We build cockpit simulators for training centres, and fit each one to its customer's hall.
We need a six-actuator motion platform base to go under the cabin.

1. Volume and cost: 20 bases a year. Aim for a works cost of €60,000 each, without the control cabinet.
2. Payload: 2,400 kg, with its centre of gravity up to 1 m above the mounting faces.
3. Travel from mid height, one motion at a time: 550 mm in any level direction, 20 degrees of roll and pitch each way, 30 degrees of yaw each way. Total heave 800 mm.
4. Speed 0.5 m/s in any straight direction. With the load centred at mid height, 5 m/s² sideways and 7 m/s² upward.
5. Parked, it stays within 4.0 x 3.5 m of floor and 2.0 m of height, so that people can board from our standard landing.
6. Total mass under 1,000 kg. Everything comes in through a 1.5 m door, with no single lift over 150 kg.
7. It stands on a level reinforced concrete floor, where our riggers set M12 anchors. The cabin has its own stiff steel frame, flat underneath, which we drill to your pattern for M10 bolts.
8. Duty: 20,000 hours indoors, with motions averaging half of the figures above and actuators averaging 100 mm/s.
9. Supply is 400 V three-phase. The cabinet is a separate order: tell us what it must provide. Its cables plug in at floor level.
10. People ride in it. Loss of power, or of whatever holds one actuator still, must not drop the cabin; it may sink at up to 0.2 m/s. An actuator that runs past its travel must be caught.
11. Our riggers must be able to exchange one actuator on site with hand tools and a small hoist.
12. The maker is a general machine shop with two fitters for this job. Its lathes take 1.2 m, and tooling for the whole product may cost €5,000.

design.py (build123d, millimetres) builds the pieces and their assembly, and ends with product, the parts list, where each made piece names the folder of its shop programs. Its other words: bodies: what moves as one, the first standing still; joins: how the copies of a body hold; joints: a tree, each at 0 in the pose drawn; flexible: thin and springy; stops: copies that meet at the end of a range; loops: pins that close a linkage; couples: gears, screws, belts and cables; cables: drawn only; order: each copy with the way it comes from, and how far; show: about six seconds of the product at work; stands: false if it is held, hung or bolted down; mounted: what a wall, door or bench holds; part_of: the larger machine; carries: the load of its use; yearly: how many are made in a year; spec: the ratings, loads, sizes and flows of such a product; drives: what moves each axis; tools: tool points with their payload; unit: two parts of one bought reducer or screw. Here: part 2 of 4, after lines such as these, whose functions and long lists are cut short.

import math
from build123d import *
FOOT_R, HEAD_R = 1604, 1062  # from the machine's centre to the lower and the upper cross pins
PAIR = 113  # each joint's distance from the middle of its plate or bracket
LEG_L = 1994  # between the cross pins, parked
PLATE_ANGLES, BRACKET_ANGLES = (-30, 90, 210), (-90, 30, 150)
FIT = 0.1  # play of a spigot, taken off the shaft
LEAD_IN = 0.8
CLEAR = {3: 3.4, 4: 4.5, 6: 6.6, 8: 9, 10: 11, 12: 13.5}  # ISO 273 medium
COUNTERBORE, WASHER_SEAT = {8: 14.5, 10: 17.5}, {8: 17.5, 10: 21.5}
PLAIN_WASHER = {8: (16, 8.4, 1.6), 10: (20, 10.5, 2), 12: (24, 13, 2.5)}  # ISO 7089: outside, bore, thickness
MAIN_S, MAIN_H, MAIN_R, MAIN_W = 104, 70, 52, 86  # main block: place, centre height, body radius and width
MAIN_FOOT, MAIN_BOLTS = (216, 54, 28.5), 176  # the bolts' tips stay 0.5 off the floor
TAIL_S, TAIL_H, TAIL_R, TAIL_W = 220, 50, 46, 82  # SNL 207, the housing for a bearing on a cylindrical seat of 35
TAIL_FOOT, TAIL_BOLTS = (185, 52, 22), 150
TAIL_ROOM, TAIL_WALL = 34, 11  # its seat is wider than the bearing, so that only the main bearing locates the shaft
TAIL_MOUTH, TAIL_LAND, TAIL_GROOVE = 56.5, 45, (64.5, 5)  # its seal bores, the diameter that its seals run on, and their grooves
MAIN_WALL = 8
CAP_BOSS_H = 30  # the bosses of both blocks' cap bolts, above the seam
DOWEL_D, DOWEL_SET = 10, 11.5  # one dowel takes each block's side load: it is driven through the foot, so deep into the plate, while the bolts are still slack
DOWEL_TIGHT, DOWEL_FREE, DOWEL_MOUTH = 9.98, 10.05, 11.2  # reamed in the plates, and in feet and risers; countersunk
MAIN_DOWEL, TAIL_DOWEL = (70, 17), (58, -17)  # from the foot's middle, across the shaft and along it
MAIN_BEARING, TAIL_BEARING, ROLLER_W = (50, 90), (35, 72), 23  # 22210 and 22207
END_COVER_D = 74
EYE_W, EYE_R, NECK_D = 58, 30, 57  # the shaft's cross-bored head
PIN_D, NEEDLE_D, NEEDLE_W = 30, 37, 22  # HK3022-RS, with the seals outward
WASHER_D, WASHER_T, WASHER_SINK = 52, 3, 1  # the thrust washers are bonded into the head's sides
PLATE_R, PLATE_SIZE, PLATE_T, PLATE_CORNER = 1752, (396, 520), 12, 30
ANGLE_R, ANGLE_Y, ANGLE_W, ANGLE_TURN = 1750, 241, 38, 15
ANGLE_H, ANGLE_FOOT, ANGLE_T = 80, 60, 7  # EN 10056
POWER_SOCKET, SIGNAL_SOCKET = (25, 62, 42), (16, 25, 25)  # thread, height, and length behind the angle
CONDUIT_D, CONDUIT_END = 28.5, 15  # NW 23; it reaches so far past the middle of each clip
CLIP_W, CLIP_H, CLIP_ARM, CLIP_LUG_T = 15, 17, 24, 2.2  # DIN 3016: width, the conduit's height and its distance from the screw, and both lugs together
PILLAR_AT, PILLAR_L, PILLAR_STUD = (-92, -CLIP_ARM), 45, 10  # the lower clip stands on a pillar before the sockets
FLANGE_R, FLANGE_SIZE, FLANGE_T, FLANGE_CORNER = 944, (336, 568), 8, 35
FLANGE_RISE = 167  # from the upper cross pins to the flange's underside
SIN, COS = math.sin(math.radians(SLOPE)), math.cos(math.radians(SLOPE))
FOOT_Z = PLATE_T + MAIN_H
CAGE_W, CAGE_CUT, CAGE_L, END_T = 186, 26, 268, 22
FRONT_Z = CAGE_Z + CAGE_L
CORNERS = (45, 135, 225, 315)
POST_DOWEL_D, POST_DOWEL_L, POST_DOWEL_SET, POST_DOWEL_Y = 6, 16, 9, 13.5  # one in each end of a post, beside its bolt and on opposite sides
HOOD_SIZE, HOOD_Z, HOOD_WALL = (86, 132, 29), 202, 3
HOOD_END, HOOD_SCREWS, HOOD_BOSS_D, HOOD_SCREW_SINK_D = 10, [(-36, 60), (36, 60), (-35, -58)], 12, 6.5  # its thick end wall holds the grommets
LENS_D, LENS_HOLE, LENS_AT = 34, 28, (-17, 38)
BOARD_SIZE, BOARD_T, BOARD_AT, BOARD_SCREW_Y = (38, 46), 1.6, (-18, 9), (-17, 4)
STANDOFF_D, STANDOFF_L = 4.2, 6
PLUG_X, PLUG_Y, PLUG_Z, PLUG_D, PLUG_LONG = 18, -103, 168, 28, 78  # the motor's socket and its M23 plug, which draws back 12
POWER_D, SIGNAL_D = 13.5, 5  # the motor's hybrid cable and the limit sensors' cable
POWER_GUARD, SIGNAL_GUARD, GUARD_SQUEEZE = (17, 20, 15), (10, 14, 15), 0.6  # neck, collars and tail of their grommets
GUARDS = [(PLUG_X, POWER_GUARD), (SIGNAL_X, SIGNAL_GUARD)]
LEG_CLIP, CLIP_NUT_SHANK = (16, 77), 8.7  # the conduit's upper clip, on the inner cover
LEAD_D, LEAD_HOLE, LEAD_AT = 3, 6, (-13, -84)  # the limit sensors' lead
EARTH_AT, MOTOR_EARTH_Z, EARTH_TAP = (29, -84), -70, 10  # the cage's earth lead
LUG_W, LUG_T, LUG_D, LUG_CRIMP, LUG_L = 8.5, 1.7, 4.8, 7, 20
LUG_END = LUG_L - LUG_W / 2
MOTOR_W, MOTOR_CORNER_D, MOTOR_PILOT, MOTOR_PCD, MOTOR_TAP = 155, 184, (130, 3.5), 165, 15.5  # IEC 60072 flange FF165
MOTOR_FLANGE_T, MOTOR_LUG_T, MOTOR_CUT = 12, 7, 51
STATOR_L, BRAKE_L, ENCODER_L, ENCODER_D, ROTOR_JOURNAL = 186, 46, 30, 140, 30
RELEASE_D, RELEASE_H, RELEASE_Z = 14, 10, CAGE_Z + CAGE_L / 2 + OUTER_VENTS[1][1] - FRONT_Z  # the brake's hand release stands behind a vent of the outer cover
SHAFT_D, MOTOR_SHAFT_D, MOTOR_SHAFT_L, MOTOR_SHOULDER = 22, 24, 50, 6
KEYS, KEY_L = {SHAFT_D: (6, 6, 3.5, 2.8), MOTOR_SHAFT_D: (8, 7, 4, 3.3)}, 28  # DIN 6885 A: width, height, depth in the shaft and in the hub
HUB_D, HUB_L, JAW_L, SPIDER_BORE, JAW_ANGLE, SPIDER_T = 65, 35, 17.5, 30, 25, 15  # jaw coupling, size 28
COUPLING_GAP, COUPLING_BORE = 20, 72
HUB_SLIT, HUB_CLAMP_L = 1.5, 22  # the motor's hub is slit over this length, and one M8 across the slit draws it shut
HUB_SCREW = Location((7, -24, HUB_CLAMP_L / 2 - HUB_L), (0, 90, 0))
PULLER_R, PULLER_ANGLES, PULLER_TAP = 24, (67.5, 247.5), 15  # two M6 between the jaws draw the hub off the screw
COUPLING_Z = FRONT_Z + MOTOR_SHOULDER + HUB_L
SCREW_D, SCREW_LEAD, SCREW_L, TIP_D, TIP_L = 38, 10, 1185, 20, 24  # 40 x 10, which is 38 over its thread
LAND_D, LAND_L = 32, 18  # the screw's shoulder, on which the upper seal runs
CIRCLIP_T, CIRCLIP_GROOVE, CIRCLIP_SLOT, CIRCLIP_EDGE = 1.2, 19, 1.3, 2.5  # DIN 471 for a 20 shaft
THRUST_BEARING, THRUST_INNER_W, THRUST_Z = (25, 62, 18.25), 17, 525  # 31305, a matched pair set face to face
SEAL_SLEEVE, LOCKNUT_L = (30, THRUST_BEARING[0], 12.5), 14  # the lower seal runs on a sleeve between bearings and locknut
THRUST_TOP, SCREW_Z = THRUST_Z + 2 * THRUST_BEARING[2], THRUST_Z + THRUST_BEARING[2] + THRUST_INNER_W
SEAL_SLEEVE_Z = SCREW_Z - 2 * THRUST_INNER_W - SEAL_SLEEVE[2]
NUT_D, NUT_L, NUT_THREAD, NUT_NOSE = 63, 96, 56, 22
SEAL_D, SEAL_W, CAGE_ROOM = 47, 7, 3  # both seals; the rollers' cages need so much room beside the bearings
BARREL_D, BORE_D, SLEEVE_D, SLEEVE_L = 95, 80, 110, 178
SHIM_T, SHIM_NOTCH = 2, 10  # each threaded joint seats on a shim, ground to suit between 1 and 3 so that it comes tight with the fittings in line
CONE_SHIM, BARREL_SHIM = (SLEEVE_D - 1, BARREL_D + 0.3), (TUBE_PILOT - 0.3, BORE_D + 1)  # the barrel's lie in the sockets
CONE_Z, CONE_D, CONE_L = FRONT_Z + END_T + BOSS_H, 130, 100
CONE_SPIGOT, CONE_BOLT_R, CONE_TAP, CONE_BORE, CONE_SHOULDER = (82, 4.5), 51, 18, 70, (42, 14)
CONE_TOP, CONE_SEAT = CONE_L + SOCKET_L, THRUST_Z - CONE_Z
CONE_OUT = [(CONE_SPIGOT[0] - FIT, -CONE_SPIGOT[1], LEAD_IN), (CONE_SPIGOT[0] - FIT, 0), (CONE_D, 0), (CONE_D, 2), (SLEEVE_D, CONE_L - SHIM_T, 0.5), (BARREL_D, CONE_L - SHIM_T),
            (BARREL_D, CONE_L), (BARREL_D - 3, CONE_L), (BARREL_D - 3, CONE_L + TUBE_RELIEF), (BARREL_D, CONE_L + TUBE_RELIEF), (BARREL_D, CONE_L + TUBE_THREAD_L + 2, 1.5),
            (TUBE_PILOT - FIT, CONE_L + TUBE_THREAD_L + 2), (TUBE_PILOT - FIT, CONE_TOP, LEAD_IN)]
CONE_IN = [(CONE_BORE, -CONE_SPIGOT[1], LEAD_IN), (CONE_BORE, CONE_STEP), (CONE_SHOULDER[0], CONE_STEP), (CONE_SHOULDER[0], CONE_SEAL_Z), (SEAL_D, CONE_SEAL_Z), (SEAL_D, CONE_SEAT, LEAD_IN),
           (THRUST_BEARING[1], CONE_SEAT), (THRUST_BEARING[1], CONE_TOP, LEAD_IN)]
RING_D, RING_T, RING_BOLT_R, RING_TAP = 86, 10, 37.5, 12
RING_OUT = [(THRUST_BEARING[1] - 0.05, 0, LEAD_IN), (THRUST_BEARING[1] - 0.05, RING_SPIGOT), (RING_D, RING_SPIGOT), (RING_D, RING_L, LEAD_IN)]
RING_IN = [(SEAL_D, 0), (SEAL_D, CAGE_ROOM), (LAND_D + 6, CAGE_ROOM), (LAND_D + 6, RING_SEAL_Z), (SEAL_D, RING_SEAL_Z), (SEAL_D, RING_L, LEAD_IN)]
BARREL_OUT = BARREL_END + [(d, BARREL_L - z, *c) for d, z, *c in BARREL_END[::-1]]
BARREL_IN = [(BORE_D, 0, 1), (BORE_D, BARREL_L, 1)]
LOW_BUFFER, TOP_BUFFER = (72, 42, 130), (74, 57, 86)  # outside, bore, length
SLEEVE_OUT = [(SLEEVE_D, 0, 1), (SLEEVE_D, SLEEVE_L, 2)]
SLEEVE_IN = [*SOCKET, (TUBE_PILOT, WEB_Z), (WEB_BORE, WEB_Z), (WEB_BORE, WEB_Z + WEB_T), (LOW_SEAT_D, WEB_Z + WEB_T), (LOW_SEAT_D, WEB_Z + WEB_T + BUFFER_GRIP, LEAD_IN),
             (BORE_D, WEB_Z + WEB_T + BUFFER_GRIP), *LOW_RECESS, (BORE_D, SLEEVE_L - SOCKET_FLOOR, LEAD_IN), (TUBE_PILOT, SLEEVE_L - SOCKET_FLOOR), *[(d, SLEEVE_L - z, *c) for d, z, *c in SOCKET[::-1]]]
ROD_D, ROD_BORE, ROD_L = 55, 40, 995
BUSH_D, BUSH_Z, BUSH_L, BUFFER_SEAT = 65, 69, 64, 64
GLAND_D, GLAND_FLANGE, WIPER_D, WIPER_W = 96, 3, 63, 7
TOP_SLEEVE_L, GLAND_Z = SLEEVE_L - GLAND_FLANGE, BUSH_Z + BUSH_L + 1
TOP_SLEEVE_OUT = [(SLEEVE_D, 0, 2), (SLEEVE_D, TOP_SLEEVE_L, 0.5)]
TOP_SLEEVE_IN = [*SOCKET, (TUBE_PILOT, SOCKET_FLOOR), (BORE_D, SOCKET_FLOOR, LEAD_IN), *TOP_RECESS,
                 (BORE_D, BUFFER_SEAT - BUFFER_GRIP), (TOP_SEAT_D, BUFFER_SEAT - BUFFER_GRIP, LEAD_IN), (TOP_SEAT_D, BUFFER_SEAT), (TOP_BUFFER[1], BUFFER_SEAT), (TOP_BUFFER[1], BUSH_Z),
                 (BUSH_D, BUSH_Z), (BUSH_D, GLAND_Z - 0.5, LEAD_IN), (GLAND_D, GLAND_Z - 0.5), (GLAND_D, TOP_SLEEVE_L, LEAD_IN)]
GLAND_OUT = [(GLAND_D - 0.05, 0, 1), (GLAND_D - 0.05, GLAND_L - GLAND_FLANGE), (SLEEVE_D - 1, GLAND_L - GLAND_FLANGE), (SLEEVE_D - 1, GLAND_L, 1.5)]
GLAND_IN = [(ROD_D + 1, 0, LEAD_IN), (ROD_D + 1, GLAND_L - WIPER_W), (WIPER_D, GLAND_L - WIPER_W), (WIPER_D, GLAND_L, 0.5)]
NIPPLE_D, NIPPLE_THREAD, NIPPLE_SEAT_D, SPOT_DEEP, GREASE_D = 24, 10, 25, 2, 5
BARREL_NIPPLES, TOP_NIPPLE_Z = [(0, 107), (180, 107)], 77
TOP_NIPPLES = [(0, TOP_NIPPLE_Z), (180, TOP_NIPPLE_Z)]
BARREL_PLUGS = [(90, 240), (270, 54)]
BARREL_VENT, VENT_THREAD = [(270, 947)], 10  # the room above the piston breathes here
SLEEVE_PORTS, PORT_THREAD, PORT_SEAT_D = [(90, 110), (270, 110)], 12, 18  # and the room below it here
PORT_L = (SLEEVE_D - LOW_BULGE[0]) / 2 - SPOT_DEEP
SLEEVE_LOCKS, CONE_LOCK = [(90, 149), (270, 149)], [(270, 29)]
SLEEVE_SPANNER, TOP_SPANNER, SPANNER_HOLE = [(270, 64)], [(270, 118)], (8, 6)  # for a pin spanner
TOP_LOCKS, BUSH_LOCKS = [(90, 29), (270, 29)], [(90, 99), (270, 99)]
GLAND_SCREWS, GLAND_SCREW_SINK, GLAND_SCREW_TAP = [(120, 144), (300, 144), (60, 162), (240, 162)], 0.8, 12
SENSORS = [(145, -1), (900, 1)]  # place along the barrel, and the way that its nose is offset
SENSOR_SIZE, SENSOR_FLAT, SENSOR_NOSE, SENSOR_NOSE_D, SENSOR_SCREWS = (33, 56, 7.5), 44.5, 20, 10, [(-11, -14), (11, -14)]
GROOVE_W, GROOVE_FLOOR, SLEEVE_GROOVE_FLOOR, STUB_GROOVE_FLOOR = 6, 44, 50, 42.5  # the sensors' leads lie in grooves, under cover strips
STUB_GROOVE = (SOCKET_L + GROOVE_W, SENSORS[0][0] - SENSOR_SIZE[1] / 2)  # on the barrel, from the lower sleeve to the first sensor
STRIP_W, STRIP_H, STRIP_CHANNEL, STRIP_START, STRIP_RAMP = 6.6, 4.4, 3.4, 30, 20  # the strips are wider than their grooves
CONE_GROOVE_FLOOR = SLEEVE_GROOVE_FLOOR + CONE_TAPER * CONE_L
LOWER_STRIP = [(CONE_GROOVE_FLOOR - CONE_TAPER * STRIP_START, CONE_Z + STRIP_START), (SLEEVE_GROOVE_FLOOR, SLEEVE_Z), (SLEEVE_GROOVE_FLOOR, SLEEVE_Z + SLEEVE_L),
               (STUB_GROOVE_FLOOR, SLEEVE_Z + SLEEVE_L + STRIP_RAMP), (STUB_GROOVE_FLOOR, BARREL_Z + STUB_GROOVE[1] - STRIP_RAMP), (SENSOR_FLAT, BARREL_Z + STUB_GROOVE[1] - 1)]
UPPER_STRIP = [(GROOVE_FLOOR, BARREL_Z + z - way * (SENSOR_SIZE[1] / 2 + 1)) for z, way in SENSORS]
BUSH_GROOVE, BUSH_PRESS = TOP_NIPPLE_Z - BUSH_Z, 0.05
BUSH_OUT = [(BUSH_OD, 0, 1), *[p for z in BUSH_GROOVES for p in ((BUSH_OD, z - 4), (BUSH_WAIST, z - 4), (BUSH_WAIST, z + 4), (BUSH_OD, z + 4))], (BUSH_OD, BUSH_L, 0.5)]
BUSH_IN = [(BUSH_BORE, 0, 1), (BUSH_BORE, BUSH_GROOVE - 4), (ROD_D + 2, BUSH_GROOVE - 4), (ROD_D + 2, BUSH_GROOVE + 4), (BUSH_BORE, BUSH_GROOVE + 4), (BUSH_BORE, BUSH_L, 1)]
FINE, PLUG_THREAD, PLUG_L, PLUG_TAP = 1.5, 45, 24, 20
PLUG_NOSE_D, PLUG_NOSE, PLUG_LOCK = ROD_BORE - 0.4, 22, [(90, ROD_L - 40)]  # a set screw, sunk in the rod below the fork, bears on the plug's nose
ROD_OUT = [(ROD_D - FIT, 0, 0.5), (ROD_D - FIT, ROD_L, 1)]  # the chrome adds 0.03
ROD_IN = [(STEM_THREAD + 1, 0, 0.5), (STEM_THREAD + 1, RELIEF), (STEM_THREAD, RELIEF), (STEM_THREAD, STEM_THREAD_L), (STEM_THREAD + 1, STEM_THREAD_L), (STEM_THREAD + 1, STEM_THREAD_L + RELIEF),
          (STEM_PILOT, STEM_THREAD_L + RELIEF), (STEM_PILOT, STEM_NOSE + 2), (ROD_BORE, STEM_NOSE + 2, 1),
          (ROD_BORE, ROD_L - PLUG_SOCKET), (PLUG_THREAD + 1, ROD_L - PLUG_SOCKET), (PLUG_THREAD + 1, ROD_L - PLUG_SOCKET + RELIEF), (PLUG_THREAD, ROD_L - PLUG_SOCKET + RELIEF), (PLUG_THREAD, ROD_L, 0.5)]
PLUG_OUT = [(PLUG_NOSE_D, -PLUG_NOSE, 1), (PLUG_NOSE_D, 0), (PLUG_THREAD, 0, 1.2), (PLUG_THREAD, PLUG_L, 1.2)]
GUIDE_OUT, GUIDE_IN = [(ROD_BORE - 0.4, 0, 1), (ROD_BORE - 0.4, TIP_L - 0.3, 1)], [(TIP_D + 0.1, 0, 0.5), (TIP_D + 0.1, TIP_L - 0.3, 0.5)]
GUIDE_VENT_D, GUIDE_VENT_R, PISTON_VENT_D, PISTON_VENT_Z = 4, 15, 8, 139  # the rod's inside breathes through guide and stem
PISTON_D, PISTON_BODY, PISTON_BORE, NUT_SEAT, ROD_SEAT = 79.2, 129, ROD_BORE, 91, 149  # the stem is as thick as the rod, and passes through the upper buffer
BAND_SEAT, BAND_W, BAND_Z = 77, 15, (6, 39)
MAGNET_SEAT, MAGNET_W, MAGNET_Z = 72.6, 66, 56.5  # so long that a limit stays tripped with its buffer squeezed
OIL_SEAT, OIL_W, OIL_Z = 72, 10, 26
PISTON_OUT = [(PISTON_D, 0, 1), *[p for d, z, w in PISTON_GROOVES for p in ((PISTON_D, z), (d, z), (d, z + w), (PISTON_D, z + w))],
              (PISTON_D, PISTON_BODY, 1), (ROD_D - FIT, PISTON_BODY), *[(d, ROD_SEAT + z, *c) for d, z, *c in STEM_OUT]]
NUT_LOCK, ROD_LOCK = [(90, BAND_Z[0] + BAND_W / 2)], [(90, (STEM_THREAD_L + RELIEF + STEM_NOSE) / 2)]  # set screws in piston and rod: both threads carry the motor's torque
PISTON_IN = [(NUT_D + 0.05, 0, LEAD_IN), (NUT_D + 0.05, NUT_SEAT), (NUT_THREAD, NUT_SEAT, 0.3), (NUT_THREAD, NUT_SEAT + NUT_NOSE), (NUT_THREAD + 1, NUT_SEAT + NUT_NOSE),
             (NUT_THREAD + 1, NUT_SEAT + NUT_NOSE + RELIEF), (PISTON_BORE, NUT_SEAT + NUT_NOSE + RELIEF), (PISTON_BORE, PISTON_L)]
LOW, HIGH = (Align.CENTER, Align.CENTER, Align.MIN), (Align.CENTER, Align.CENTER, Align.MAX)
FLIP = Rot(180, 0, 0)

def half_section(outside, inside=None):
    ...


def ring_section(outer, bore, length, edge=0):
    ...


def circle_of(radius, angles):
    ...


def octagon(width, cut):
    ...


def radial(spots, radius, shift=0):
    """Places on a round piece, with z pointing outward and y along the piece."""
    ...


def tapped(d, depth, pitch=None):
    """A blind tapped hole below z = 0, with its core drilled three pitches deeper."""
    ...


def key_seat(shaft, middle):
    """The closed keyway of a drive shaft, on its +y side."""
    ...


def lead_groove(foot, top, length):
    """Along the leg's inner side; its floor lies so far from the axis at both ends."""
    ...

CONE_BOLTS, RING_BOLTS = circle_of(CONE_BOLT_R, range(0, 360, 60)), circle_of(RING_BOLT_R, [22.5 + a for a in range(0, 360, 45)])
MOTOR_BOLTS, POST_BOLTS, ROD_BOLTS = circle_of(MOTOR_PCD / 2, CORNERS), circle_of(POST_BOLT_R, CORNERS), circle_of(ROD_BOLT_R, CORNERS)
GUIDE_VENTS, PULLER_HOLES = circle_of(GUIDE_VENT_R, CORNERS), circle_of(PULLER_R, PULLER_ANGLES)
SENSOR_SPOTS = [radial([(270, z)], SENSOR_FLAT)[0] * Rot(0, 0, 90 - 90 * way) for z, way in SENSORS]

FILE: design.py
def make_hood():
    width, length, height = HOOD_SIZE
    roof = height - HOOD_WALL
    with BuildPart() as hood:
        with BuildSketch():
            RectangleRounded(width, length, 6)
        extrude(amount=height)
        fillet(hood.edges().group_by(Axis.Z)[-1], 3)
        with BuildSketch():
            with Locations((0, (HOOD_WALL - HOOD_END) / 2)):
                RectangleRounded(width - 2 * HOOD_WALL, length - HOOD_WALL - HOOD_END, 3)
            with Locations(HOOD_SCREWS[-1]):
                Circle(HOOD_BOSS_D / 2, mode=Mode.SUBTRACT)
        extrude(amount=roof, mode=Mode.SUBTRACT)
        with BuildSketch(Plane.XZ.offset(-length / 2)):  # open notches hold the grommets, so that the hood lifts off its cables
            for x, (neck, collar, _) in GUARDS:
                with Locations((x, 0)):
                    SlotCenterToCenter(collar, neck - GUARD_SQUEEZE, rotation=90)
        extrude(amount=HOOD_END, mode=Mode.SUBTRACT)
        with Locations(*[(x, y, height) for x, y in HOOD_SCREWS]):
            CounterBoreHole(CLEAR[3] / 2, HOOD_SCREW_SINK_D / 2, roof)
        with Locations((*LENS_AT, height)):
            Hole(LENS_HOLE / 2, HOOD_WALL)
    return hood.part


def make_junction_board():
    with BuildPart() as board:
        with BuildSketch():
            Rectangle(*BOARD_SIZE)
            with Locations(*[(0, y) for y in BOARD_SCREW_Y]):
                Circle(3.2 / 2, mode=Mode.SUBTRACT)
        extrude(amount=BOARD_T)
    return board.part


# ================================================================ cylinder
def make_cone():
    with BuildPart() as cone:
        revolve(half_section(CONE_OUT, CONE_IN), Axis.Z)
        with Locations(*[Pos(x, y, 0) * FLIP for x, y in CONE_BOLTS]):
            add(tapped(8, CONE_TAP), mode=Mode.SUBTRACT)
        with Locations(*[(x, y, CONE_TOP) for x, y in RING_BOLTS]):
            add(tapped(6, RING_TAP), mode=Mode.SUBTRACT)
        add(lead_groove(CONE_GROOVE_FLOOR, SLEEVE_GROOVE_FLOOR, CONE_L), mode=Mode.SUBTRACT)
    return cone.part


def make_cone_shim():
    with BuildPart() as shim:
        with BuildSketch():
            Circle(CONE_SHIM[0] / 2)
            Circle(CONE_SHIM[1] / 2, mode=Mode.SUBTRACT)
            with Locations((LEAD_AT[0], -SLEEVE_GROOVE_FLOOR)):  # the sensors' lead passes here
                Rectangle(SHIM_NOTCH, SHIM_NOTCH, align=(Align.CENTER, Align.MAX), mode=Mode.SUBTRACT)
        extrude(amount=SHIM_T)
    return shim.part


def make_barrel_shim():
    with BuildPart() as shim:
        revolve(ring_section(*BARREL_SHIM, SHIM_T), Axis.Z)
    return shim.part


def make_retaining_ring():
    with BuildPart() as ring:
        revolve(half_section(RING_OUT, RING_IN), Axis.Z)
        with Locations(*RING_BOLTS):
            Hole(CLEAR[6] / 2)
    return ring.part


def make_lower_sleeve():
    with BuildPart() as sleeve:
        revolve(half_section(SLEEVE_OUT, SLEEVE_IN), Axis.Z)
        with Locations(*radial(SLEEVE_PORTS, SLEEVE_D / 2)):
            CounterBoreHole(PORT_THREAD / 2, PORT_SEAT_D / 2, SPOT_DEEP, 18)
        with Locations(*radial(SLEEVE_LOCKS + CONE_LOCK, SLEEVE_D / 2)):
            Hole(6 / 2, 12)
        with Locations(*radial(SLEEVE_SPANNER, SLEEVE_D / 2)):
            Hole(SPANNER_HOLE[0] / 2, SPANNER_HOLE[1])
        add(lead_groove(SLEEVE_GROOVE_FLOOR, SLEEVE_GROOVE_FLOOR, SLEEVE_L), mode=Mode.SUBTRACT)
    return sleeve.part


def make_barrel():
    wall = (BARREL_D - BORE_D) / 2
    with BuildPart() as barrel:
        revolve(half_section(BARREL_OUT, BARREL_IN), Axis.Z)
        with Locations(*radial(BARREL_NIPPLES, BARREL_D / 2)):
            CounterBoreHole(NIPPLE_THREAD / 2, NIPPLE_SEAT_D / 2, SPOT_DEEP, wall + 2)
        with Locations(*radial(BARREL_PLUGS, BARREL_D / 2)):
            Hole(6 / 2, wall + 2)
        with Locations(*radial(BARREL_VENT, BARREL_D / 2)):
            Hole(VENT_THREAD / 2, wall + 2)
        with Locations(*SENSOR_SPOTS):
            Box(BARREL_D, SENSOR_SIZE[1] + 1, wall, align=LOW, mode=Mode.SUBTRACT)
            with Locations((0, SENSOR_NOSE)):
                Hole((SENSOR_NOSE_D + 0.2) / 2, wall)
            with Locations(*SENSOR_SCREWS):
                Hole(3 / 2, wall)
        with BuildSketch(radial([(270, (SENSORS[0][0] + SENSORS[1][0]) / 2)], GROOVE_FLOOR)[0]):
            SlotCenterToCenter(SENSORS[1][0] - SENSORS[0][0] - SENSOR_SIZE[1], GROOVE_W, rotation=90)
        extrude(amount=wall, mode=Mode.SUBTRACT)
        with BuildSketch(radial([(270, sum(STUB_GROOVE) / 2)], STUB_GROOVE_FLOOR)[0]):
            with Locations((LEAD_AT[0], 0)):
                SlotCenterToCenter(STUB_GROOVE[1] - STUB_GROOVE[0], GROOVE_W, rotation=90)
        extrude(amount=wall, mode=Mode.SUBTRACT)
    return barrel.part


def make_upper_sleeve():
    with BuildPart() as sleeve:
        revolve(half_section(TOP_SLEEVE_OUT, TOP_SLEEVE_IN), Axis.Z)
        wall = (SLEEVE_D - BUSH_D) / 2 + 2
        with Locations(*radial(TOP_NIPPLES, SLEEVE_D / 2)):
            CounterBoreHole(GREASE_D / 2, NIPPLE_SEAT_D / 2, SPOT_DEEP, wall)
            add(tapped(NIPPLE_THREAD, SPOT_DEEP + 8, 1), mode=Mode.SUBTRACT)
        with Locations(*radial(TOP_LOCKS, SLEEVE_D / 2)):
            Hole(6 / 2, 12)
        with Locations(*radial(BUSH_LOCKS, SLEEVE_D / 2)):
            Hole(6 / 2, wall)
        with Locations(*radial(TOP_SPANNER, SLEEVE_D / 2)):
            Hole(SPANNER_HOLE[0] / 2, SPANNER_HOLE[1])
        with Locations(*radial(GLAND_SCREWS, SLEEVE_D / 2)):
            CounterSinkHole(CLEAR[8] / 2, 2.24 * 8 / 2 + GLAND_SCREW_SINK, 10, 90)
    return sleeve.part


def make_rod_bush():
    with BuildPart() as bush:
        revolve(half_section(BUSH_OUT, BUSH_IN), Axis.Z)
        with Locations(Location((0, 0, BUSH_GROOVE), (0, 90, 0))):
            Hole(GREASE_D / 2)
    return bush.part


def make_gland_ring():
    with BuildPart() as ring:
        revolve(half_section(GLAND_OUT, GLAND_IN), Axis.Z)
        with Locations(*radial(GLAND_SCREWS, GLAND_D / 2, -GLAND_Z)):
            add(tapped(8, GLAND_SCREW_TAP), mode=Mode.SUBTRACT)
    return ring.part


def make_piston():
    with BuildPart() as piston:
        revolve(half_section(PISTON_OUT, PISTON_IN), Axis.Z)
        with Locations(Location((0, 0, OIL_Z + OIL_W / 2), (0, 90, 0))):  # parked, the barrel's nipples feed the ball nut through here
            Hole(GREASE_D / 2)
        with Locations(Location((0, 0, PISTON_VENT_Z), (0, 90, 0))):
            Hole(PISTON_VENT_D / 2)
        with Locations(*radial(NUT_LOCK, PISTON_D / 2)):
            Hole(6 / 2, PISTON_D / 2)
    return piston.part

def make_rod():
    with BuildPart() as rod:
        revolve(half_section(ROD_OUT, ROD_IN), Axis.Z)
        with Locations(*radial(ROD_LOCK + PLUG_LOCK, ROD_D / 2)):
            Hole(5 / 2, ROD_D / 2)
    return rod.part


def make_rod_plug():
    with BuildPart() as plug:
        revolve(half_section(PLUG_OUT), Axis.Z)
        with Locations(*[(x, y, PLUG_L) for x, y in ROD_BOLTS]):
            add(tapped(8, PLUG_TAP), mode=Mode.SUBTRACT)
    return plug.part


def make_tip_guide():
    """A plain bearing that floats on the screw's tip and slides in the rod."""
    with BuildPart() as guide:
        revolve(half_section(GUIDE_OUT, GUIDE_IN), Axis.Z)
        with Locations(*GUIDE_VENTS):
            Hole(GUIDE_VENT_D / 2)
    return guide.part


# ================================================================ bought: blocks, bearings, seals
def plummer_block(height, radius, width, foot, bolts, pin, bearing, seat, mouth, wall):
    """A split housing about z, standing on y = -height; seat: the width of the bearing's seat; mouth: the bore through each end wall."""
    with BuildPart() as block:
        with Locations((0, foot[2] / 2 - height)):
            Box(foot[0], foot[2], foot[1])
        for shrink, wide in ((5, width), (0, foot[1] - 6)):  # the body, and the rib round the bearing
            with BuildSketch():
                Circle(radius - shrink)
                Rectangle(2 * (radius - shrink), height - 3, align=(Align.CENTER, Align.MAX))
            extrude(amount=wide / 2, both=True)
        with Locations((0, radius - 5)):  # the pad for a grease nipple
            Box(30, 10.4, width - 10)
        with BuildSketch(Plane.XZ.offset(height - foot[2])):  # bosses and heads of the cap bolts
            SlotOverall(2 * radius + 32, 26)
        extrude(amount=foot[2] - height - CAP_BOSS_H)
        with BuildSketch(Plane.XZ.offset(-CAP_BOSS_H)):
            with GridLocations(2 * radius + 12, 1, 2, 1):
                RegularPolygon(8, 6, major_radius=False, rotation=30)
        extrude(amount=-6.4)
        with BuildSketch(Plane.XZ):  # the seam between base and cap
            Rectangle(foot[0], width + 2)
            Rectangle(2 * radius - 11, width - 1, mode=Mode.SUBTRACT)
            Rectangle(2 * radius - 1, foot[1] - 7, mode=Mode.SUBTRACT)
            SlotOverall(2 * radius + 31, 25, mode=Mode.SUBTRACT)
        extrude(amount=0.4, both=True, mode=Mode.SUBTRACT)
        room = [(bearing[1], seat / 2), (bearing[1] - 8, seat / 2), (bearing[1] - 8, width / 2 - wall), (mouth, width / 2 - wall), (mouth, width / 2)]
        revolve(half_section([(d, -z) for d, z in room[::-1]] + room), Axis.Z, mode=Mode.SUBTRACT)
        with Locations(*[Location((side * bolts / 2, foot[2] - height, 0), (-90, 0, 0)) for side in (-1, 1)]):
            Hole(CLEAR[12] / 2, foot[2])
        with Locations(Location((pin[0], foot[2] - height, pin[1]), (-90, 0, 0))):
            CounterSinkHole(DOWEL_FREE / 2, DOWEL_MOUTH / 2, foot[2], 90)
    return block.part


def make_main_block():
    return plummer_block(MAIN_H, MAIN_R, MAIN_W, MAIN_FOOT, MAIN_BOLTS, MAIN_DOWEL, MAIN_BEARING, ROLLER_W, NECK_D + 1, MAIN_WALL)


def make_tail_block():
    with BuildPart() as block:
        add(plummer_block(TAIL_H, TAIL_R, TAIL_W, TAIL_FOOT, TAIL_BOLTS, TAIL_DOWEL, TAIL_BEARING, TAIL_ROOM, TAIL_MOUTH, TAIL_WALL))
        with Locations(*[(0, 0, side * (TAIL_W - TAIL_WALL) / 2) for side in (-1, 1)]):
            Cylinder(TAIL_GROOVE[0] / 2, TAIL_GROOVE[1], mode=Mode.SUBTRACT)
    return block.part


def make_tail_seal():
    """Its two halves are drawn as one ring"""
    (outer, width), lip = TAIL_GROOVE, TAIL_LAND - 0.4
    with BuildPart() as seal:
        revolve(half_section([(outer, -width / 2), (outer, width / 2)],
                             [(lip, -width / 2), (lip, 0.8 - width / 2), (TAIL_MOUTH - 4, -0.7), (TAIL_MOUTH - 4, 0.7), (lip, width / 2 - 0.8), (lip, width / 2)]), Axis.Z)
    return seal.part


def roller_outer(bearing):
    outer, half = bearing[1], ROLLER_W / 2
    with BuildPart() as ring:  # the spherical raceway as two cones
        revolve(half_section([(outer, -half, 1), (outer, half, 1)], [(outer - 11, -half), (outer - 7, 0), (outer - 11, half)]), Axis.Z)
    return ring.part


def roller_inner(bearing):
    (bore, outer), half = bearing, ROLLER_W / 2
    race = lambda z: outer - 7.08 - 4 * abs(z) / half
    rows = [p for a, b in ((-10, -1), (1, 10)) for p in ((bore + 10, a), (race(a), a), (race(b), b), (bore + 10, b))]
    with BuildPart() as ring:  # with its two rows of rollers
        revolve(half_section([(bore + 10, -half), *rows, (bore + 10, half)], [(bore, -half, 1), (bore, half, 1)]), Axis.Z)
    return ring.part


def make_main_bearing_outer():
    return roller_outer(MAIN_BEARING)


def make_main_bearing_inner():
    return roller_inner(MAIN_BEARING)


def make_tail_bearing_outer():
    return roller_outer(TAIL_BEARING)


def make_tail_bearing_inner():
    return roller_inner(TAIL_BEARING)


def make_end_cover():
    """The barbs of its slit skirt catch behind the block's wall."""
    skirt, bore, barb, catch, length = TAIL_MOUTH - 0.2, TAIL_MOUTH - 3, TAIL_MOUTH + 0.8, TAIL_WALL + 0.1, TAIL_WALL + 3
    with BuildPart() as cover:
        revolve(half_section([(skirt - 1, -length), (barb, -catch - 0.5), (barb, -catch), (skirt, -catch), (skirt, 0), (END_COVER_D, 0), (END_COVER_D, 3, 1.5)],
                             [(bore, -length), (bore, 0), (0, 0), (0, 3)]), Axis.Z)
        with PolarLocations(skirt / 2, 6):
            Box(10, 18, length, align=HIGH, mode=Mode.SUBTRACT)
    return cover.part


def dowel(length):
    with BuildPart() as pin:  # m6, with a tapered nose and an M6 thread to draw it by
        revolve(half_section([(DOWEL_D - 1.6, 0), (DOWEL_D + 0.015, 3), (DOWEL_D + 0.015, length, 0.6)]), Axis.Z)
        with Locations((0, 0, length)):
            Hole(5 / 2, 16)
    return pin.part


def make_main_dowel():
    return dowel(40)


def make_tail_dowel():
    return dowel(55)


def make_post_dowel():
    with BuildPart() as pin:
        revolve(half_section([(POST_DOWEL_D, 0, 0.6), (POST_DOWEL_D, POST_DOWEL_L, 0.6)]), Axis.Z)
    return pin.part


def locknut(thread, outer, length):
    with BuildPart() as nut:
        revolve(ring_section(outer, thread, length, 1), Axis.Z)
        with PolarLocations(outer / 2, 4):
            Box(4, 5, length, align=LOW, mode=Mode.SUBTRACT)
    return nut.part


def make_shaft_locknut():
    return locknut(TAIL_BEARING[0], 52, 11)


def make_screw_locknut():
    return locknut(THRUST_BEARING[0], 38, LOCKNUT_L)


def make_needle_bearing():
    running, lip = PIN_D + 0.03, PIN_D + 1
    with BuildPart() as bearing:  # drawn cup with its lips, the needles, and the seal at its upper end
        revolve(half_section([(NEEDLE_D, 0, LEAD_IN), (NEEDLE_D, NEEDLE_W, LEAD_IN)],
                             [(lip, 0), (running, 2), (running, NEEDLE_W - 4), (lip, NEEDLE_W - 4), (running, NEEDLE_W - 1.5), (lip, NEEDLE_W)]), Axis.Z)
    return bearing.part


def make_thrust_washer():
    with BuildPart() as washer:
        revolve(half_section([(WASHER_D, 0), (WASHER_D, WASHER_T, 1)], [(PIN_D + 0.2, 0), (PIN_D + 0.2, WASHER_T, LEAD_IN)]), Axis.Z)
    return washer.part


def thrust_race(z):
    """The diameter of the outer raceway, which leans 29 degrees."""
    return 44 + 1.1 * z


def make_thrust_bearing_outer():
    """Its thick end is at z = 0; it is drawn with its half of the pair's spacer ring"""
    _, outer, width = THRUST_BEARING
    with BuildPart() as ring:
        revolve(half_section([(outer, 0, 1), (outer, width)], [(thrust_race(0), 0), (thrust_race(13), 13), (thrust_race(13), width)]), Axis.Z)
    return ring.part


def make_thrust_bearing_inner():
    bore, _, width = THRUST_BEARING
    front = width - THRUST_INNER_W
    rollers = [(thrust_race(z) - 0.08, z) for z in (1, 12)]
    with BuildPart() as ring:  # its rollers are drawn as one cone
        revolve(half_section([(bore + 8, front), (bore + 8, front + 3), *rollers, (bore + 20, width - 2), (bore + 20, width)], [(bore, front, 0.5), (bore, width, 1)]), Axis.Z)
    return ring.part


def make_seal_sleeve():
    with BuildPart() as sleeve:
        revolve(ring_section(*SEAL_SLEEVE, 0.3), Axis.Z)
    return sleeve.part


def lip_seal(shaft):
    with BuildPart() as seal:  # as sold: over its seat, and its lip under the shaft
        revolve(half_section([(SEAL_D + 0.25, 0, 0.6), (SEAL_D + 0.25, SEAL_W, 0.6)],
                             [(shaft + 3, 0), (shaft + 3, 2), (shaft - 0.8, 5), (shaft + 3, 6.6), (shaft + 5, 6.6), (shaft + 5, 2), (SEAL_D - 4, 2), (SEAL_D - 4, SEAL_W)]), Axis.Z)
    return seal.part


def make_shaft_seal():
    return lip_seal(LAND_D)


def make_cone_seal():
    return lip_seal(SEAL_SLEEVE[0])


def make_rod_wiper():
    with BuildPart() as wiper:
        revolve(half_section([(WIPER_D + 0.2, 0, 0.6), (WIPER_D + 0.2, WIPER_W), (ROD_D + 4, WIPER_W), (ROD_D + 2, WIPER_W + 2)], [(ROD_D + 2, 0), (ROD_D + 2, WIPER_W - 2), (ROD_D - 0.7, WIPER_W + 2)]), Axis.Z)
    return wiper.part


def make_lower_buffer():
    with BuildPart() as buffer:
        revolve(ring_section(*LOW_BUFFER, 1.5), Axis.Z)
    return buffer.part


def make_upper_buffer():
    with BuildPart() as buffer:
        revolve(ring_section(*TOP_BUFFER, 1.5), Axis.Z)
    return buffer.part


def make_guide_band():
    with BuildPart() as band:
        revolve(ring_section(BORE_D - 0.06, BAND_SEAT, BAND_W - 0.2), Axis.Z)
        with Locations((BORE_D / 2, 0, 0)):
            Box(10, 4, BAND_W, align=LOW, mode=Mode.SUBTRACT)
    return band.part


def make_magnet_ring():
    with BuildPart() as ring:
        revolve(ring_section(PISTON_D - 0.6, MAGNET_SEAT, MAGNET_W - 0.2), Axis.Z)
        with Locations((0, PISTON_D / 2, 0)):  # split, on the side away from the sensors
            Box(1, 12, MAGNET_W, align=LOW, mode=Mode.SUBTRACT)
    return ring.part


# ================================================================ bought: drive
BRAKE_END = -STATOR_L - BRAKE_L
ROTOR = [(8, BRAKE_END - ENCODER_L + 6), (8, BRAKE_END - 16), (56, BRAKE_END - 16), (56, BRAKE_END - 13), (8, BRAKE_END - 13),  # code disc
         (8, BRAKE_END + 2), (20, BRAKE_END + 2), (20, -STATOR_L - 10), (104, -STATOR_L - 10), (104, -STATOR_L - 5), (ROTOR_JOURNAL, -STATOR_L - 5),  # brake disc
         (ROTOR_JOURNAL, 26 - STATOR_L), (76, 26 - STATOR_L), (76, -28), (ROTOR_JOURNAL, -28), (ROTOR_JOURNAL, MOTOR_SHOULDER)]  # magnets between the two bearings


def rotor_room():
    with BuildPart() as room:
        for (d, z0), (_, z1) in zip(ROTOR, ROTOR[1:]):
            if z1 > z0:
                with Locations((0, 0, z0 - 0.1)):
                    Cylinder((d + (0.06 if d == ROTOR_JOURNAL else 1)) / 2, z1 - z0 + 0.2, align=LOW)
    return room.part


def make_motor_case():
    """The flange face is z = 0."""
    with BuildPart() as case:
        with BuildSketch():
            Rectangle(MOTOR_W, MOTOR_W)
            Circle(MOTOR_CORNER_D / 2, mode=Mode.INTERSECT)
            with Locations(*MOTOR_BOLTS):
                Circle(CLEAR[10] / 2, mode=Mode.SUBTRACT)
        extrude(amount=-MOTOR_FLANGE_T)
        with BuildSketch(Plane.XY.offset(-MOTOR_LUG_T)):  # seats of the screws' heads
            with PolarLocations((MOTOR_PCD + COUNTERBORE[10]) / 2, 4, CORNERS[0]):
                SlotCenterToCenter(COUNTERBORE[10], COUNTERBORE[10])
        extrude(amount=-MOTOR_FLANGE_T, mode=Mode.SUBTRACT)
        with BuildSketch():
            Polygon(*octagon(MOTOR_W, MOTOR_CUT), align=None)
        extrude(amount=-STATOR_L)
        revolve(half_section([(MOTOR_PILOT[0] - FIT, 0), (MOTOR_PILOT[0] - FIT, MOTOR_PILOT[1], LEAD_IN)]), Axis.Z)
        with Locations(*radial([(270, MOTOR_EARTH_Z)], MOTOR_W / 2)):
            add(tapped(5, EARTH_TAP), mode=Mode.SUBTRACT)
        add(rotor_room(), mode=Mode.SUBTRACT)
    return case.part


def make_motor_brake():
    """A key in the boss on its +y side turns the release cam, which springs back; the cam isn't drawn"""
    with BuildPart() as brake:
        with BuildSketch(Plane.XY.offset(-STATOR_L)):
            Polygon(*octagon(MOTOR_W - 2, MOTOR_CUT - 1), align=None)
        extrude(amount=-BRAKE_L)
        with Locations(*radial([(90, RELEASE_Z)], MOTOR_W / 2 - 1)):
            Cylinder(RELEASE_D / 2, RELEASE_H, align=LOW)
        with BuildSketch(*radial([(90, RELEASE_Z)], MOTOR_W / 2 - 1 + RELEASE_H)):
            RegularPolygon(8 / 2, 6, major_radius=False)
        extrude(amount=-8, mode=Mode.SUBTRACT)
        add(rotor_room(), mode=Mode.SUBTRACT)
    return brake.part


def make_motor_encoder():
    """The motor's one right-angle socket stands on its -y side and faces the flange."""
    with BuildPart() as encoder:
        revolve(half_section([(ENCODER_D, BRAKE_END - ENCODER_L, 2), (ENCODER_D, BRAKE_END)]), Axis.Z)
        with Locations((PLUG_X, PLUG_Y, PLUG_Z - FRONT_Z)):
            Cylinder(23 / 2, 12, align=LOW)
            with Locations((0, -13, 0)):
                Box(26, 56, 25, align=(Align.CENTER, Align.MIN, Align.MAX))
        add(rotor_room(), mode=Mode.SUBTRACT)
    return encoder.part


def make_motor_rotor():
    with BuildPart() as rotor:
        revolve(half_section([*ROTOR, (MOTOR_SHAFT_D, MOTOR_SHOULDER), (MOTOR_SHAFT_D, MOTOR_SHAFT_L, LEAD_IN)]), Axis.Z)
        add(key_seat(MOTOR_SHAFT_D, MOTOR_SHOULDER + HUB_L / 2), mode=Mode.SUBTRACT)
    return rotor.part


def parallel_key(shaft):
    width, height, _, _ = KEYS[shaft]
    with BuildPart() as key:
        with BuildSketch():
            SlotOverall(KEY_L, width)
        extrude(amount=height)
    return key.part


def make_key():
    return parallel_key(SHAFT_D)


def make_motor_key():
    return parallel_key(MOTOR_SHAFT_D)


def jaws(start, spread):
    """Four sectors of the coupling."""
    with BuildSketch() as sketch:
        for a in range(0, 360, 90):
            Polygon((0, 0), *circle_of(HUB_D, (a + start - spread / 2, a + start + spread / 2)), align=None)
        Circle(HUB_D / 2, mode=Mode.INTERSECT)
    return sketch.sketch


def jaw_hub(shaft):
    """The jaws stand above z = 0; the hub is keyed, and goes on to the shaft's shoulder."""
    width, _, _, deep = KEYS[shaft]
    with BuildPart() as hub:
        extrude(jaws(22.5, JAW_ANGLE), JAW_L)
        Cylinder(SPIDER_BORE / 2 + 4, JAW_L, align=LOW, mode=Mode.SUBTRACT)
        revolve(half_section([(HUB_D, -HUB_L, 1), (HUB_D, 0)], [(shaft, -HUB_L, LEAD_IN), (shaft, 0)]), Axis.Z)
        with Locations((0, shaft / 2, 0)):
            Box(width, 2 * deep, HUB_L, align=HIGH, mode=Mode.SUBTRACT)
    return hub.part


def make_coupling_hub():
    with BuildPart() as hub:
        add(jaw_hub(SHAFT_D))
        with Locations(*PULLER_HOLES):
            add(tapped(6, PULLER_TAP), mode=Mode.SUBTRACT)
    return hub.part


def make_motor_hub():
    with BuildPart() as hub:
        add(jaw_hub(MOTOR_SHAFT_D))
        with Locations((0, 0, HUB_CLAMP_L - HUB_L)):  # one slit along the half opposite the key, and one across it
            Box(HUB_SLIT, HUB_D, HUB_CLAMP_L, align=(Align.CENTER, Align.MAX, Align.MAX), mode=Mode.SUBTRACT)
            Box(HUB_D, HUB_D, HUB_SLIT, align=(Align.CENTER, Align.MAX, Align.MIN), mode=Mode.SUBTRACT)
        with Locations(HUB_SCREW):
            Cylinder(COUNTERBORE[8] / 2, HUB_D, align=LOW, mode=Mode.SUBTRACT)
            Cylinder(CLEAR[8] / 2, HUB_SCREW.position.X, align=HIGH, mode=Mode.SUBTRACT)
            Cylinder(8 / 2, HUB_D, align=HIGH, mode=Mode.SUBTRACT)
    return hub.part


def make_coupling_spider():
    with BuildPart() as spider:
        for start in (0, 45):
            extrude(jaws(start, 45 - JAW_ANGLE), SPIDER_T)
        with Locations((0, 0, SPIDER_T / 2)):  # its ring keeps the hubs apart, with play for the lengths between them
            Cylinder(SPIDER_BORE / 2 + 3.8, COUPLING_GAP - 1)
        Hole(SPIDER_BORE / 2 - 2)
    return spider.part


def make_ball_screw():
    """Its shoulder on the thrust bearings is z = 0; the seal runs on a plain ground land, and the ball thread above it is drawn at its major diameter."""
    journal, locked, end = THRUST_BEARING[0], SEAL_SLEEVE_Z - SCREW_Z, COUPLING_Z + COUPLING_GAP - SCREW_Z
    slot = SCREW_L + TIP_L
    with BuildPart() as screw:
        revolve(half_section([(SHAFT_D + 0.04, end, LEAD_IN), (SHAFT_D + 0.04, end + HUB_L), (journal, end + HUB_L, 1), (journal, locked - 1), (journal - 2.4, locked - 1), (journal - 2.4, locked + 1),
                              (journal, locked + 1), (journal, 0), (LAND_D, 0, 0.5), (LAND_D, LAND_L), (SCREW_D, LAND_L, 1.5), (SCREW_D, SCREW_L, 1.5), (TIP_D, SCREW_L),
                              (TIP_D, slot), (CIRCLIP_GROOVE, slot), (CIRCLIP_GROOVE, slot + CIRCLIP_SLOT), (TIP_D, slot + CIRCLIP_SLOT), (TIP_D, slot + CIRCLIP_SLOT + CIRCLIP_EDGE, 0.8)]), Axis.Z)
        add(key_seat(SHAFT_D, end + HUB_L / 2), mode=Mode.SUBTRACT)
    return screw.part


def make_ball_nut():
    """Cylindrical, with a threaded nose above z = 0 and a grease groove."""
    groove = OIL_Z + OIL_W / 2 - NUT_SEAT
    with BuildPart() as nut:
        revolve(half_section([(NUT_D, -NUT_L, 1), (NUT_D, groove - 3), (NUT_D - 3, groove - 3), (NUT_D - 3, groove + 3), (NUT_D, groove + 3), (NUT_D, 0, LEAD_IN), (NUT_THREAD - 2.4, 0),
                              (NUT_THREAD - 2.4, 3), (NUT_THREAD, 3), (NUT_THREAD, NUT_NOSE, 1.2)], [(SCREW_D + 0.4, -NUT_L), (SCREW_D + 0.4, NUT_NOSE)]), Axis.Z)
        with Locations(Location((0, 0, groove), (0, 90, 0))):
            Hole(2)
    return nut.part


# ================================================================ bought: fittings and electrics
def make_grease_nipple():
    with BuildPart() as nipple:
        revolve(half_section([(NIPPLE_THREAD, -5, 0.6), (NIPPLE_THREAD, 0), (NIPPLE_D, 0), (NIPPLE_D, 5, 1.5), (12, 5), (12, 10), (5, 14), (6.5, 16), (4.5, 19)], [(2.5, -5), (2.5, 17), (0, 17), (0, 19)]), Axis.Z)
        with BuildSketch(Plane.XY.offset(5)):
            RegularPolygon(7, 6, major_radius=False)
            Circle(4, mode=Mode.SUBTRACT)
        extrude(amount=5)
    return nipple.part


def make_joint_nipple():
    with BuildPart() as nipple:
        with BuildSketch():
            RegularPolygon(7 / 2, 6, major_radius=False)
        extrude(amount=3)
        revolve(half_section([(6, -6, 0.6), (6, 0)]), Axis.Z)
        with Locations((0, 0, 3)):  # its ball isn't drawn
            CounterSinkHole(1, 2.5, counter_sink_angle=90)
    return nipple.part


def breather(profile):
    with BuildPart() as plug:
        add(screw(profile, 6, 4))
        Hole(5.5 / 2)  # its filter isn't drawn
    return plug.part


def make_sleeve_breather():
    return breather([(PORT_THREAD, -PORT_L, 1), (PORT_THREAD, 0), (17, 0), (17, 3, 0.5)])


def make_barrel_breather():
    return breather([(VENT_THREAD, -7, 0.6), (VENT_THREAD, 0)])


def make_limit_sensor():
    with BuildPart() as sensor:
        with BuildSketch():
            RectangleRounded(*SENSOR_SIZE[:2], 2)
        extrude(amount=SENSOR_SIZE[2])
        with Locations((0, SENSOR_NOSE)):
            Cylinder(SENSOR_NOSE_D / 2, SENSOR_FLAT - BORE_D / 2 - 0.5, align=HIGH)
        with Locations(*[(x, y, SENSOR_SIZE[2]) for x, y in SENSOR_SCREWS]):
            CounterBoreHole(CLEAR[3] / 2, 3.1, 2)
    return sensor.part


def make_lens():
    with BuildPart() as lens:
        with BuildSketch(Plane.XZ):
            with BuildLine():
                Polyline((0, 9), (0, 7), (LENS_HOLE / 2 - 2, 1), (LENS_HOLE / 2 - 2, -HOOD_WALL), (LENS_HOLE / 2 - 0.2, -HOOD_WALL), (LENS_HOLE / 2 - 0.2, 0), (LENS_D / 2, 0), (LENS_D / 2, 2))
                TangentArc((0, 9), (LENS_D / 2, 2), tangent=(1, 0))
            make_face()
        revolve(axis=Axis.Z)
    return lens.part


def bend_guard(cable, neck, collar, tail):
    """The hood's end face is z = 0."""
    with BuildPart() as guard:
        revolve(half_section([(collar, -HOOD_END - 2), (collar, -HOOD_END), (neck, -HOOD_END), (neck, 0), (collar, 0), (collar, 3), (cable + 2, tail)],
                             [(cable + 0.2, -HOOD_END - 2), (cable + 0.2, tail)]), Axis.Z)
    return guard.part


def make_power_gland():
    return bend_guard(POWER_D, *POWER_GUARD)


def make_signal_gland():
    return bend_guard(SIGNAL_D, *SIGNAL_GUARD)


def make_lead_grommet():
    with BuildPart() as grommet:
        revolve(half_section([(10, -1.5), (10, 0), (LEAD_HOLE + 0.4, 0), (LEAD_HOLE + 0.4, END_T + 1, 0.6)], [(LEAD_D + 0.2, -1.5), (LEAD_D + 0.2, END_T + 1)]), Axis.Z)
    return grommet.part


def cover_strip(underside):
    """A U-profile that opens toward the leg's axis, with the lead in its channel."""
    with BuildPart() as strip:
        for width, height, mode in ((STRIP_W, STRIP_H, Mode.ADD), (STRIP_CHANNEL, STRIP_CHANNEL, Mode.SUBTRACT)):
            with BuildSketch(Plane.YZ):
                Polygon(*[(-r, z) for r, z in underside], *[(-r - height, z) for r, z in underside[::-1]], align=None)
            extrude(amount=width / 2, both=True, mode=mode)
    return strip.part


def make_lower_lead_strip():
    return cover_strip(LOWER_STRIP)


def make_upper_lead_strip():
    return cover_strip(UPPER_STRIP)


def make_conduit_clip():
    """The conduit runs along y, and the screw stands at +x. Band, lugs and rubber lining are drawn as one body"""
    with BuildPart() as clip:
        with BuildSketch(Plane.XZ):
            Rectangle(CLIP_ARM + CLIP_W / 2, CLIP_LUG_T, align=Align.MIN)
            with Locations((0, CLIP_H)):
                Circle(CLIP_H)
                Circle(CONDUIT_D / 2, mode=Mode.SUBTRACT)
        extrude(amount=CLIP_W / 2, both=True)
        fillet(clip.edges().filter_by(Axis.Z).group_by(Axis.X)[-1], 0.4 * CLIP_W)
        with Locations((CLIP_ARM, 0)):
            Hole(CLEAR[6] / 2)
    return clip.part


def make_clip_pillar():
    with BuildPart() as pillar:
        with BuildSketch():
            RegularPolygon(10 / 2, 6, major_radius=False)
        extrude(amount=PILLAR_L)
        revolve(half_section([(6, -PILLAR_STUD, 0.6), (6, 0)]), Axis.Z)
        with Locations((0, 0, PILLAR_L)):
            add(tapped(6, PILLAR_STUD), mode=Mode.SUBTRACT)
    return pillar.part


def make_clip_nut():
    with BuildPart() as nut:
        revolve(half_section([(CLIP_NUT_SHANK, -0.9), (CLIP_NUT_SHANK, 0), (11, 0), (11, 4)], [(6, -0.9), (6, 4)]), Axis.Z)
    return nut.part


def make_earth_lug():
    """The wire leaves along +x."""
    tube = LUG_END - LUG_CRIMP
    with BuildPart() as lug:
        with BuildSketch():
            Circle(LUG_W / 2)
            with Locations((LUG_W / 4, 0)):
                Rectangle(LUG_W / 2 + 0.2, LUG_W)
            Circle(5.3 / 2, mode=Mode.SUBTRACT)
        extrude(amount=LUG_T)
        for x, width, height, corner in ((LUG_W / 2, LUG_W, LUG_T, 0.2 * LUG_T), (tube, LUG_D, LUG_D, LUG_D / 2 - 0.02)):  # the flat palm opens into the tube
            with BuildSketch(Plane.YZ.offset(x)):
                with Locations((0, height / 2)):
                    RectangleRounded(width, height, corner)
        loft()
        with Locations(Location((LUG_END, 0, LUG_D / 2), (0, 90, 0))):
            Cylinder(LUG_D / 2, LUG_CRIMP, align=HIGH)
            Hole(3.1 / 2, LUG_CRIMP)
        with Locations((tube + 1.3, 0, LUG_D)):  # to see that the wire is home
            Cylinder(0.8, LUG_D, mode=Mode.SUBTRACT)
    return lug.part


def make_power_plug():
    with BuildPart() as plug:
        revolve(half_section([(PLUG_D, 0, 0.5), (PLUG_D, 20), (25, 20), (25, PLUG_LONG - 16), (22, PLUG_LONG - 12), (22, PLUG_LONG, 1)],
                             [(23, 0), (23, 12), (2, 12), (2, PLUG_LONG - 10), (POWER_D + 0.4, PLUG_LONG - 10), (POWER_D + 0.4, PLUG_LONG)]), Axis.Z)
    return plug.part


def panel_socket(sizes, spanner, mouth, cable):
    """Screwed in from behind, where its back shell clamps the cable."""
    (thread, _, tail), front = sizes, ANGLE_T + 14
    with BuildPart() as socket:
        revolve(half_section([(thread - 5, -tail, 1), (thread - 5, -tail / 2), (thread - 3, -tail / 2), (thread - 3, 0), (thread, 0), (thread, ANGLE_T, 0.7), (mouth, ANGLE_T), (mouth, front, 0.7)]), Axis.Z)
        with BuildSketch():
            RegularPolygon(spanner / 2, 6, major_radius=False, rotation=30)
        extrude(amount=-5)
        with Locations((0, 0, front)):
            Hole(mouth / 2 - 2, 10)
        with Locations((0, mouth / 2 - 2, front - 10)):  # its key
            Box(1.5, 2, 9, align=LOW)
        with Locations(Pos(0, 0, -tail) * FLIP):
            Hole(cable / 2 + 0.2, 10)
    return socket.part


def make_power_socket():
    return panel_socket(POWER_SOCKET, 30, 23, POWER_D)


def make_signal_socket():
    return panel_socket(SIGNAL_SOCKET, 19, 12, SIGNAL_D)


# ================================================================ bought: screws
def screw(profile, key, deep):
    with BuildPart() as part:
        revolve(half_section(profile), Axis.Z)
        with BuildSketch(Plane.XY.offset(profile[-1][1])):
            RegularPolygon(key / 2, 6, major_radius=False)
        extrude(amount=-deep, mode=Mode.SUBTRACT)
    return part.part


def cap_screw(d, length):
    head, key = {5: (8.5, 4), 6: (10, 5), 8: (13, 6), 10: (16, 8), 12: (18, 10)}[d]
    return screw([(d, -length, 0.6), (d, 0), (head, 0), (head, d, 0.1 * d)], key, 0.55 * d)


def button_screw(d, length):
    return screw([(d, -length, 0.12 * d), (d, 0), (1.9 * d, 0), (1.9 * d, 0.1 * d), (1.5 * d, 0.38 * d), (0.8 * d, 0.55 * d)], 0.62 * d, 0.3 * d)


def set_screw(d, length):
    return screw([(d, -length, 0.6), (d, 0)], d / 2, 0.4 * d)


def hex_bolt(length):
    with BuildPart() as bolt:
        revolve(half_section([(12, -length, 0.6), (12, 0)]), Axis.Z)
        with BuildSketch():
            RegularPolygon(18 / 2, 6, major_radius=False)
        extrude(amount=7.5)
    return bolt.part


def plain_washer(d):
    with BuildPart() as washer:
        revolve(ring_section(*PLAIN_WASHER[d]), Axis.Z)
    return washer.part


def make_tail_washer():
    return plain_washer(12)


def make_post_washer():
    return plain_washer(12)


def make_fork_washer():
    return plain_washer(10)


def make_cone_washer():
    return plain_washer(8)


def make_main_bolt():
    return hex_bolt(40)


def make_tail_bolt():
    return hex_bolt(55)


def make_post_bolt():
    return cap_screw(12, 55)


def make_fork_screw():
    return cap_screw(10, 25)


def make_cone_screw():
    return cap_screw(8, 30)


def make_motor_screw():
    return cap_screw(10, 20)


def make_rod_screw():
    return cap_screw(8, 25)


def make_cap_screw():
    return cap_screw(8, 20)


def make_ring_screw():
    return cap_screw(6, 20)


def make_earth_screw():
    return cap_screw(5, 10)


def make_angle_screw():
    return button_screw(6, 16)


def make_clip_screw():
    return button_screw(6, 10)


def make_gland_screw():
    return screw([(8, -16, 0.8), (8, -4.96), (17.92, 0)], 5, 3.5)


def make_cover_screw():
    return button_screw(4, 8)


def make_bond_screw():
    return button_screw(4, 8)


def make_sensor_screw():
    return button_screw(3, 10)


def make_hood_screw():
    return button_screw(3, 6)


def make_board_standoff():
    with BuildPart() as standoff:
        revolve(ring_section(STANDOFF_D, 3, STANDOFF_L), Axis.Z)
    return standoff.part


def make_lock_screw():
    return set_screw(6, 8)


def make_hub_screw():
    return cap_screw(8, 25)


def make_bush_screw():
    return set_screw(6, 20)


def make_nut_screw():
    return set_screw(6, 6)


def make_stem_screw():
    return set_screw(5, 4)


def make_plug_screw():
    return set_screw(5, 6)


def make_hole_plug():
    return set_screw(6, 6)

def make_tip_circlip():
    """DIN 471, 20 x 1.2, as it sits in its groove."""
    inner, across, lug, back, gap = CIRCLIP_GROOVE / 2, 3.8, 4, 2.6, 3.6
    with BuildPart() as ring:
        with BuildSketch() as flat:
            with Locations((0, 0.2 * back)):
                Circle(inner + 0.8 * back)  # it thins toward its lugs
            with Locations((-across, -0.6 * inner), (across, -0.6 * inner)):
                Rectangle(lug, inner + lug, align=(Align.CENTER, Align.MAX))
            Circle(inner + lug, mode=Mode.INTERSECT)
            Circle(inner, mode=Mode.SUBTRACT)
            Rectangle(gap, inner + 2 * lug, align=(Align.CENTER, Align.MAX), mode=Mode.SUBTRACT)
            fillet(flat.vertices(), 0.15 * back)
            with Locations(*[(side * across, -math.sqrt((inner + lug - 2) ** 2 - across ** 2)) for side in (-1, 1)]):
                Circle(1, mode=Mode.SUBTRACT)  # for the pliers
        extrude(amount=CIRCLIP_T)
    return ring.part


# ================================================================ where everything sits
def turned(point, angle):
    return Vector(point).rotate(Axis.Z, angle)


HEAD_Z = FOOT_Z + math.sqrt(LEG_L ** 2 - (turned((FOOT_R, -PAIR), 60) - Vector(HEAD_R, PAIR)).length ** 2)
TOP_Z = HEAD_Z + FLANGE_RISE + FLANGE_T


class Leg:
    """One leg's joint centres, axes and frames. hand is 1 or -1 for the two legs of a bracket."""

    def __init__(self, number, bracket, hand):
        self.n, self.hand = number, hand
        self.plate_angle, self.bracket_angle = bracket + 60 * hand, bracket
        self.foot, self.head = turned((FOOT_R, -hand * PAIR, FOOT_Z), self.plate_angle), turned((HEAD_R, hand * PAIR, HEAD_Z), bracket)
        self.up = (self.head - self.foot).normalized()
        self.foot_axis, self.head_axis = turned((1, 0, 0), self.plate_angle), turned((-COS, 0, SIN), bracket)
        self.foot_pin, self.head_pin = self.foot_axis.cross(self.up).normalized(), self.up.cross(self.head_axis).normalized()
        self.barrel = Plane(self.foot, self.foot_pin, self.up).location
        self.rod = Plane(self.foot, self.head_pin, self.up).location
        self.upper_fork = Plane(self.head, self.head_pin, -self.up).location
        self.shafts = {"foot": Plane(self.foot, self.foot_pin, self.foot_axis).location, "head": Plane(self.head, self.head_pin, self.head_axis).location}
        self.seats = {"foot": Plane(self.foot, turned((0, 1, 0), self.plate_angle), self.foot_axis).location, "head": Plane(self.head, turned((0, 1, 0), bracket), self.head_axis).location}


LEGS = [Leg(2 * k + j + 1, angle, hand) for k, angle in enumerate(BRACKET_ANGLES) for j, hand in enumerate((1, -1))]


# Each of these gives, for every copy, its body, the unit that it is built into, and its place.
def on_plates(*spots):
    return [("floor", f"plate {a}", Rot(0, 0, a) * spot) for a in PLATE_ANGLES for spot in spots]


def on_brackets(*spots):
    return [("platform", f"bracket {a}", Rot(0, 0, a) * spot) for a in BRACKET_ANGLES for spot in spots]


def on_seats(*spots):
    return [(body, f"{end} {leg.n}", leg.seats[end] * spot) for end, body in (("foot", "floor"), ("head", "platform")) for leg in LEGS for spot in spots]


def on_shafts(*spots):
    return [(f"{end} {leg.n}", f"{end} {leg.n}", leg.shafts[end] * spot) for end in ("foot", "head") for leg in LEGS for spot in spots]


def on_forks(*spots):
    return [(f"{body} {leg.n}", f"{end} {leg.n}", getattr(leg, frame) * spot) for end, body, frame in (("foot", "barrel", "barrel"), ("head", "rod", "upper_fork")) for leg in LEGS for spot in spots]


def on_legs(body, *spots):
    return [(f"{body} {leg.n}", f"leg {leg.n}", (leg.rod if body == "rod" else leg.barrel) * spot) for leg in LEGS for spot in spots]


def at(z, spots=((0, 0),), flip=False):
    return [Pos(x, y, z) * (FLIP if flip else Pos()) for x, y in spots]


def bolted(s, apart, y):
    return [Location((side * apart / 2, y, s), (-90, 0, 0)) for side in (-1, 1)]


def on_washers(d, seats):
    return [seat * Pos(0, 0, PLAIN_WASHER[d][2]) for seat in seats]


def pinned(s, pin):
    return Location((pin[0], -MAIN_H - DOWEL_SET, s + pin[1]), (-90, 0, 0))


SLOPED = Plane((HEAD_R, 0, HEAD_Z), (-COS, 0, SIN), (SIN, 0, COS)).location  # x up the slope, z toward the flange
ANGLE_PLACES = [Pos(ANGLE_R, side * ANGLE_Y, PLATE_T) * Rot(0, 0, -side * ANGLE_TURN) for side in (-1, 1)]
FLOOR_CLIPS = [angle * Pos(PILLAR_AT[0], 0, PILLAR_L) * Rot(0, 0, -side * 90) for side, angle in zip((-1, 1), ANGLE_PLACES)]
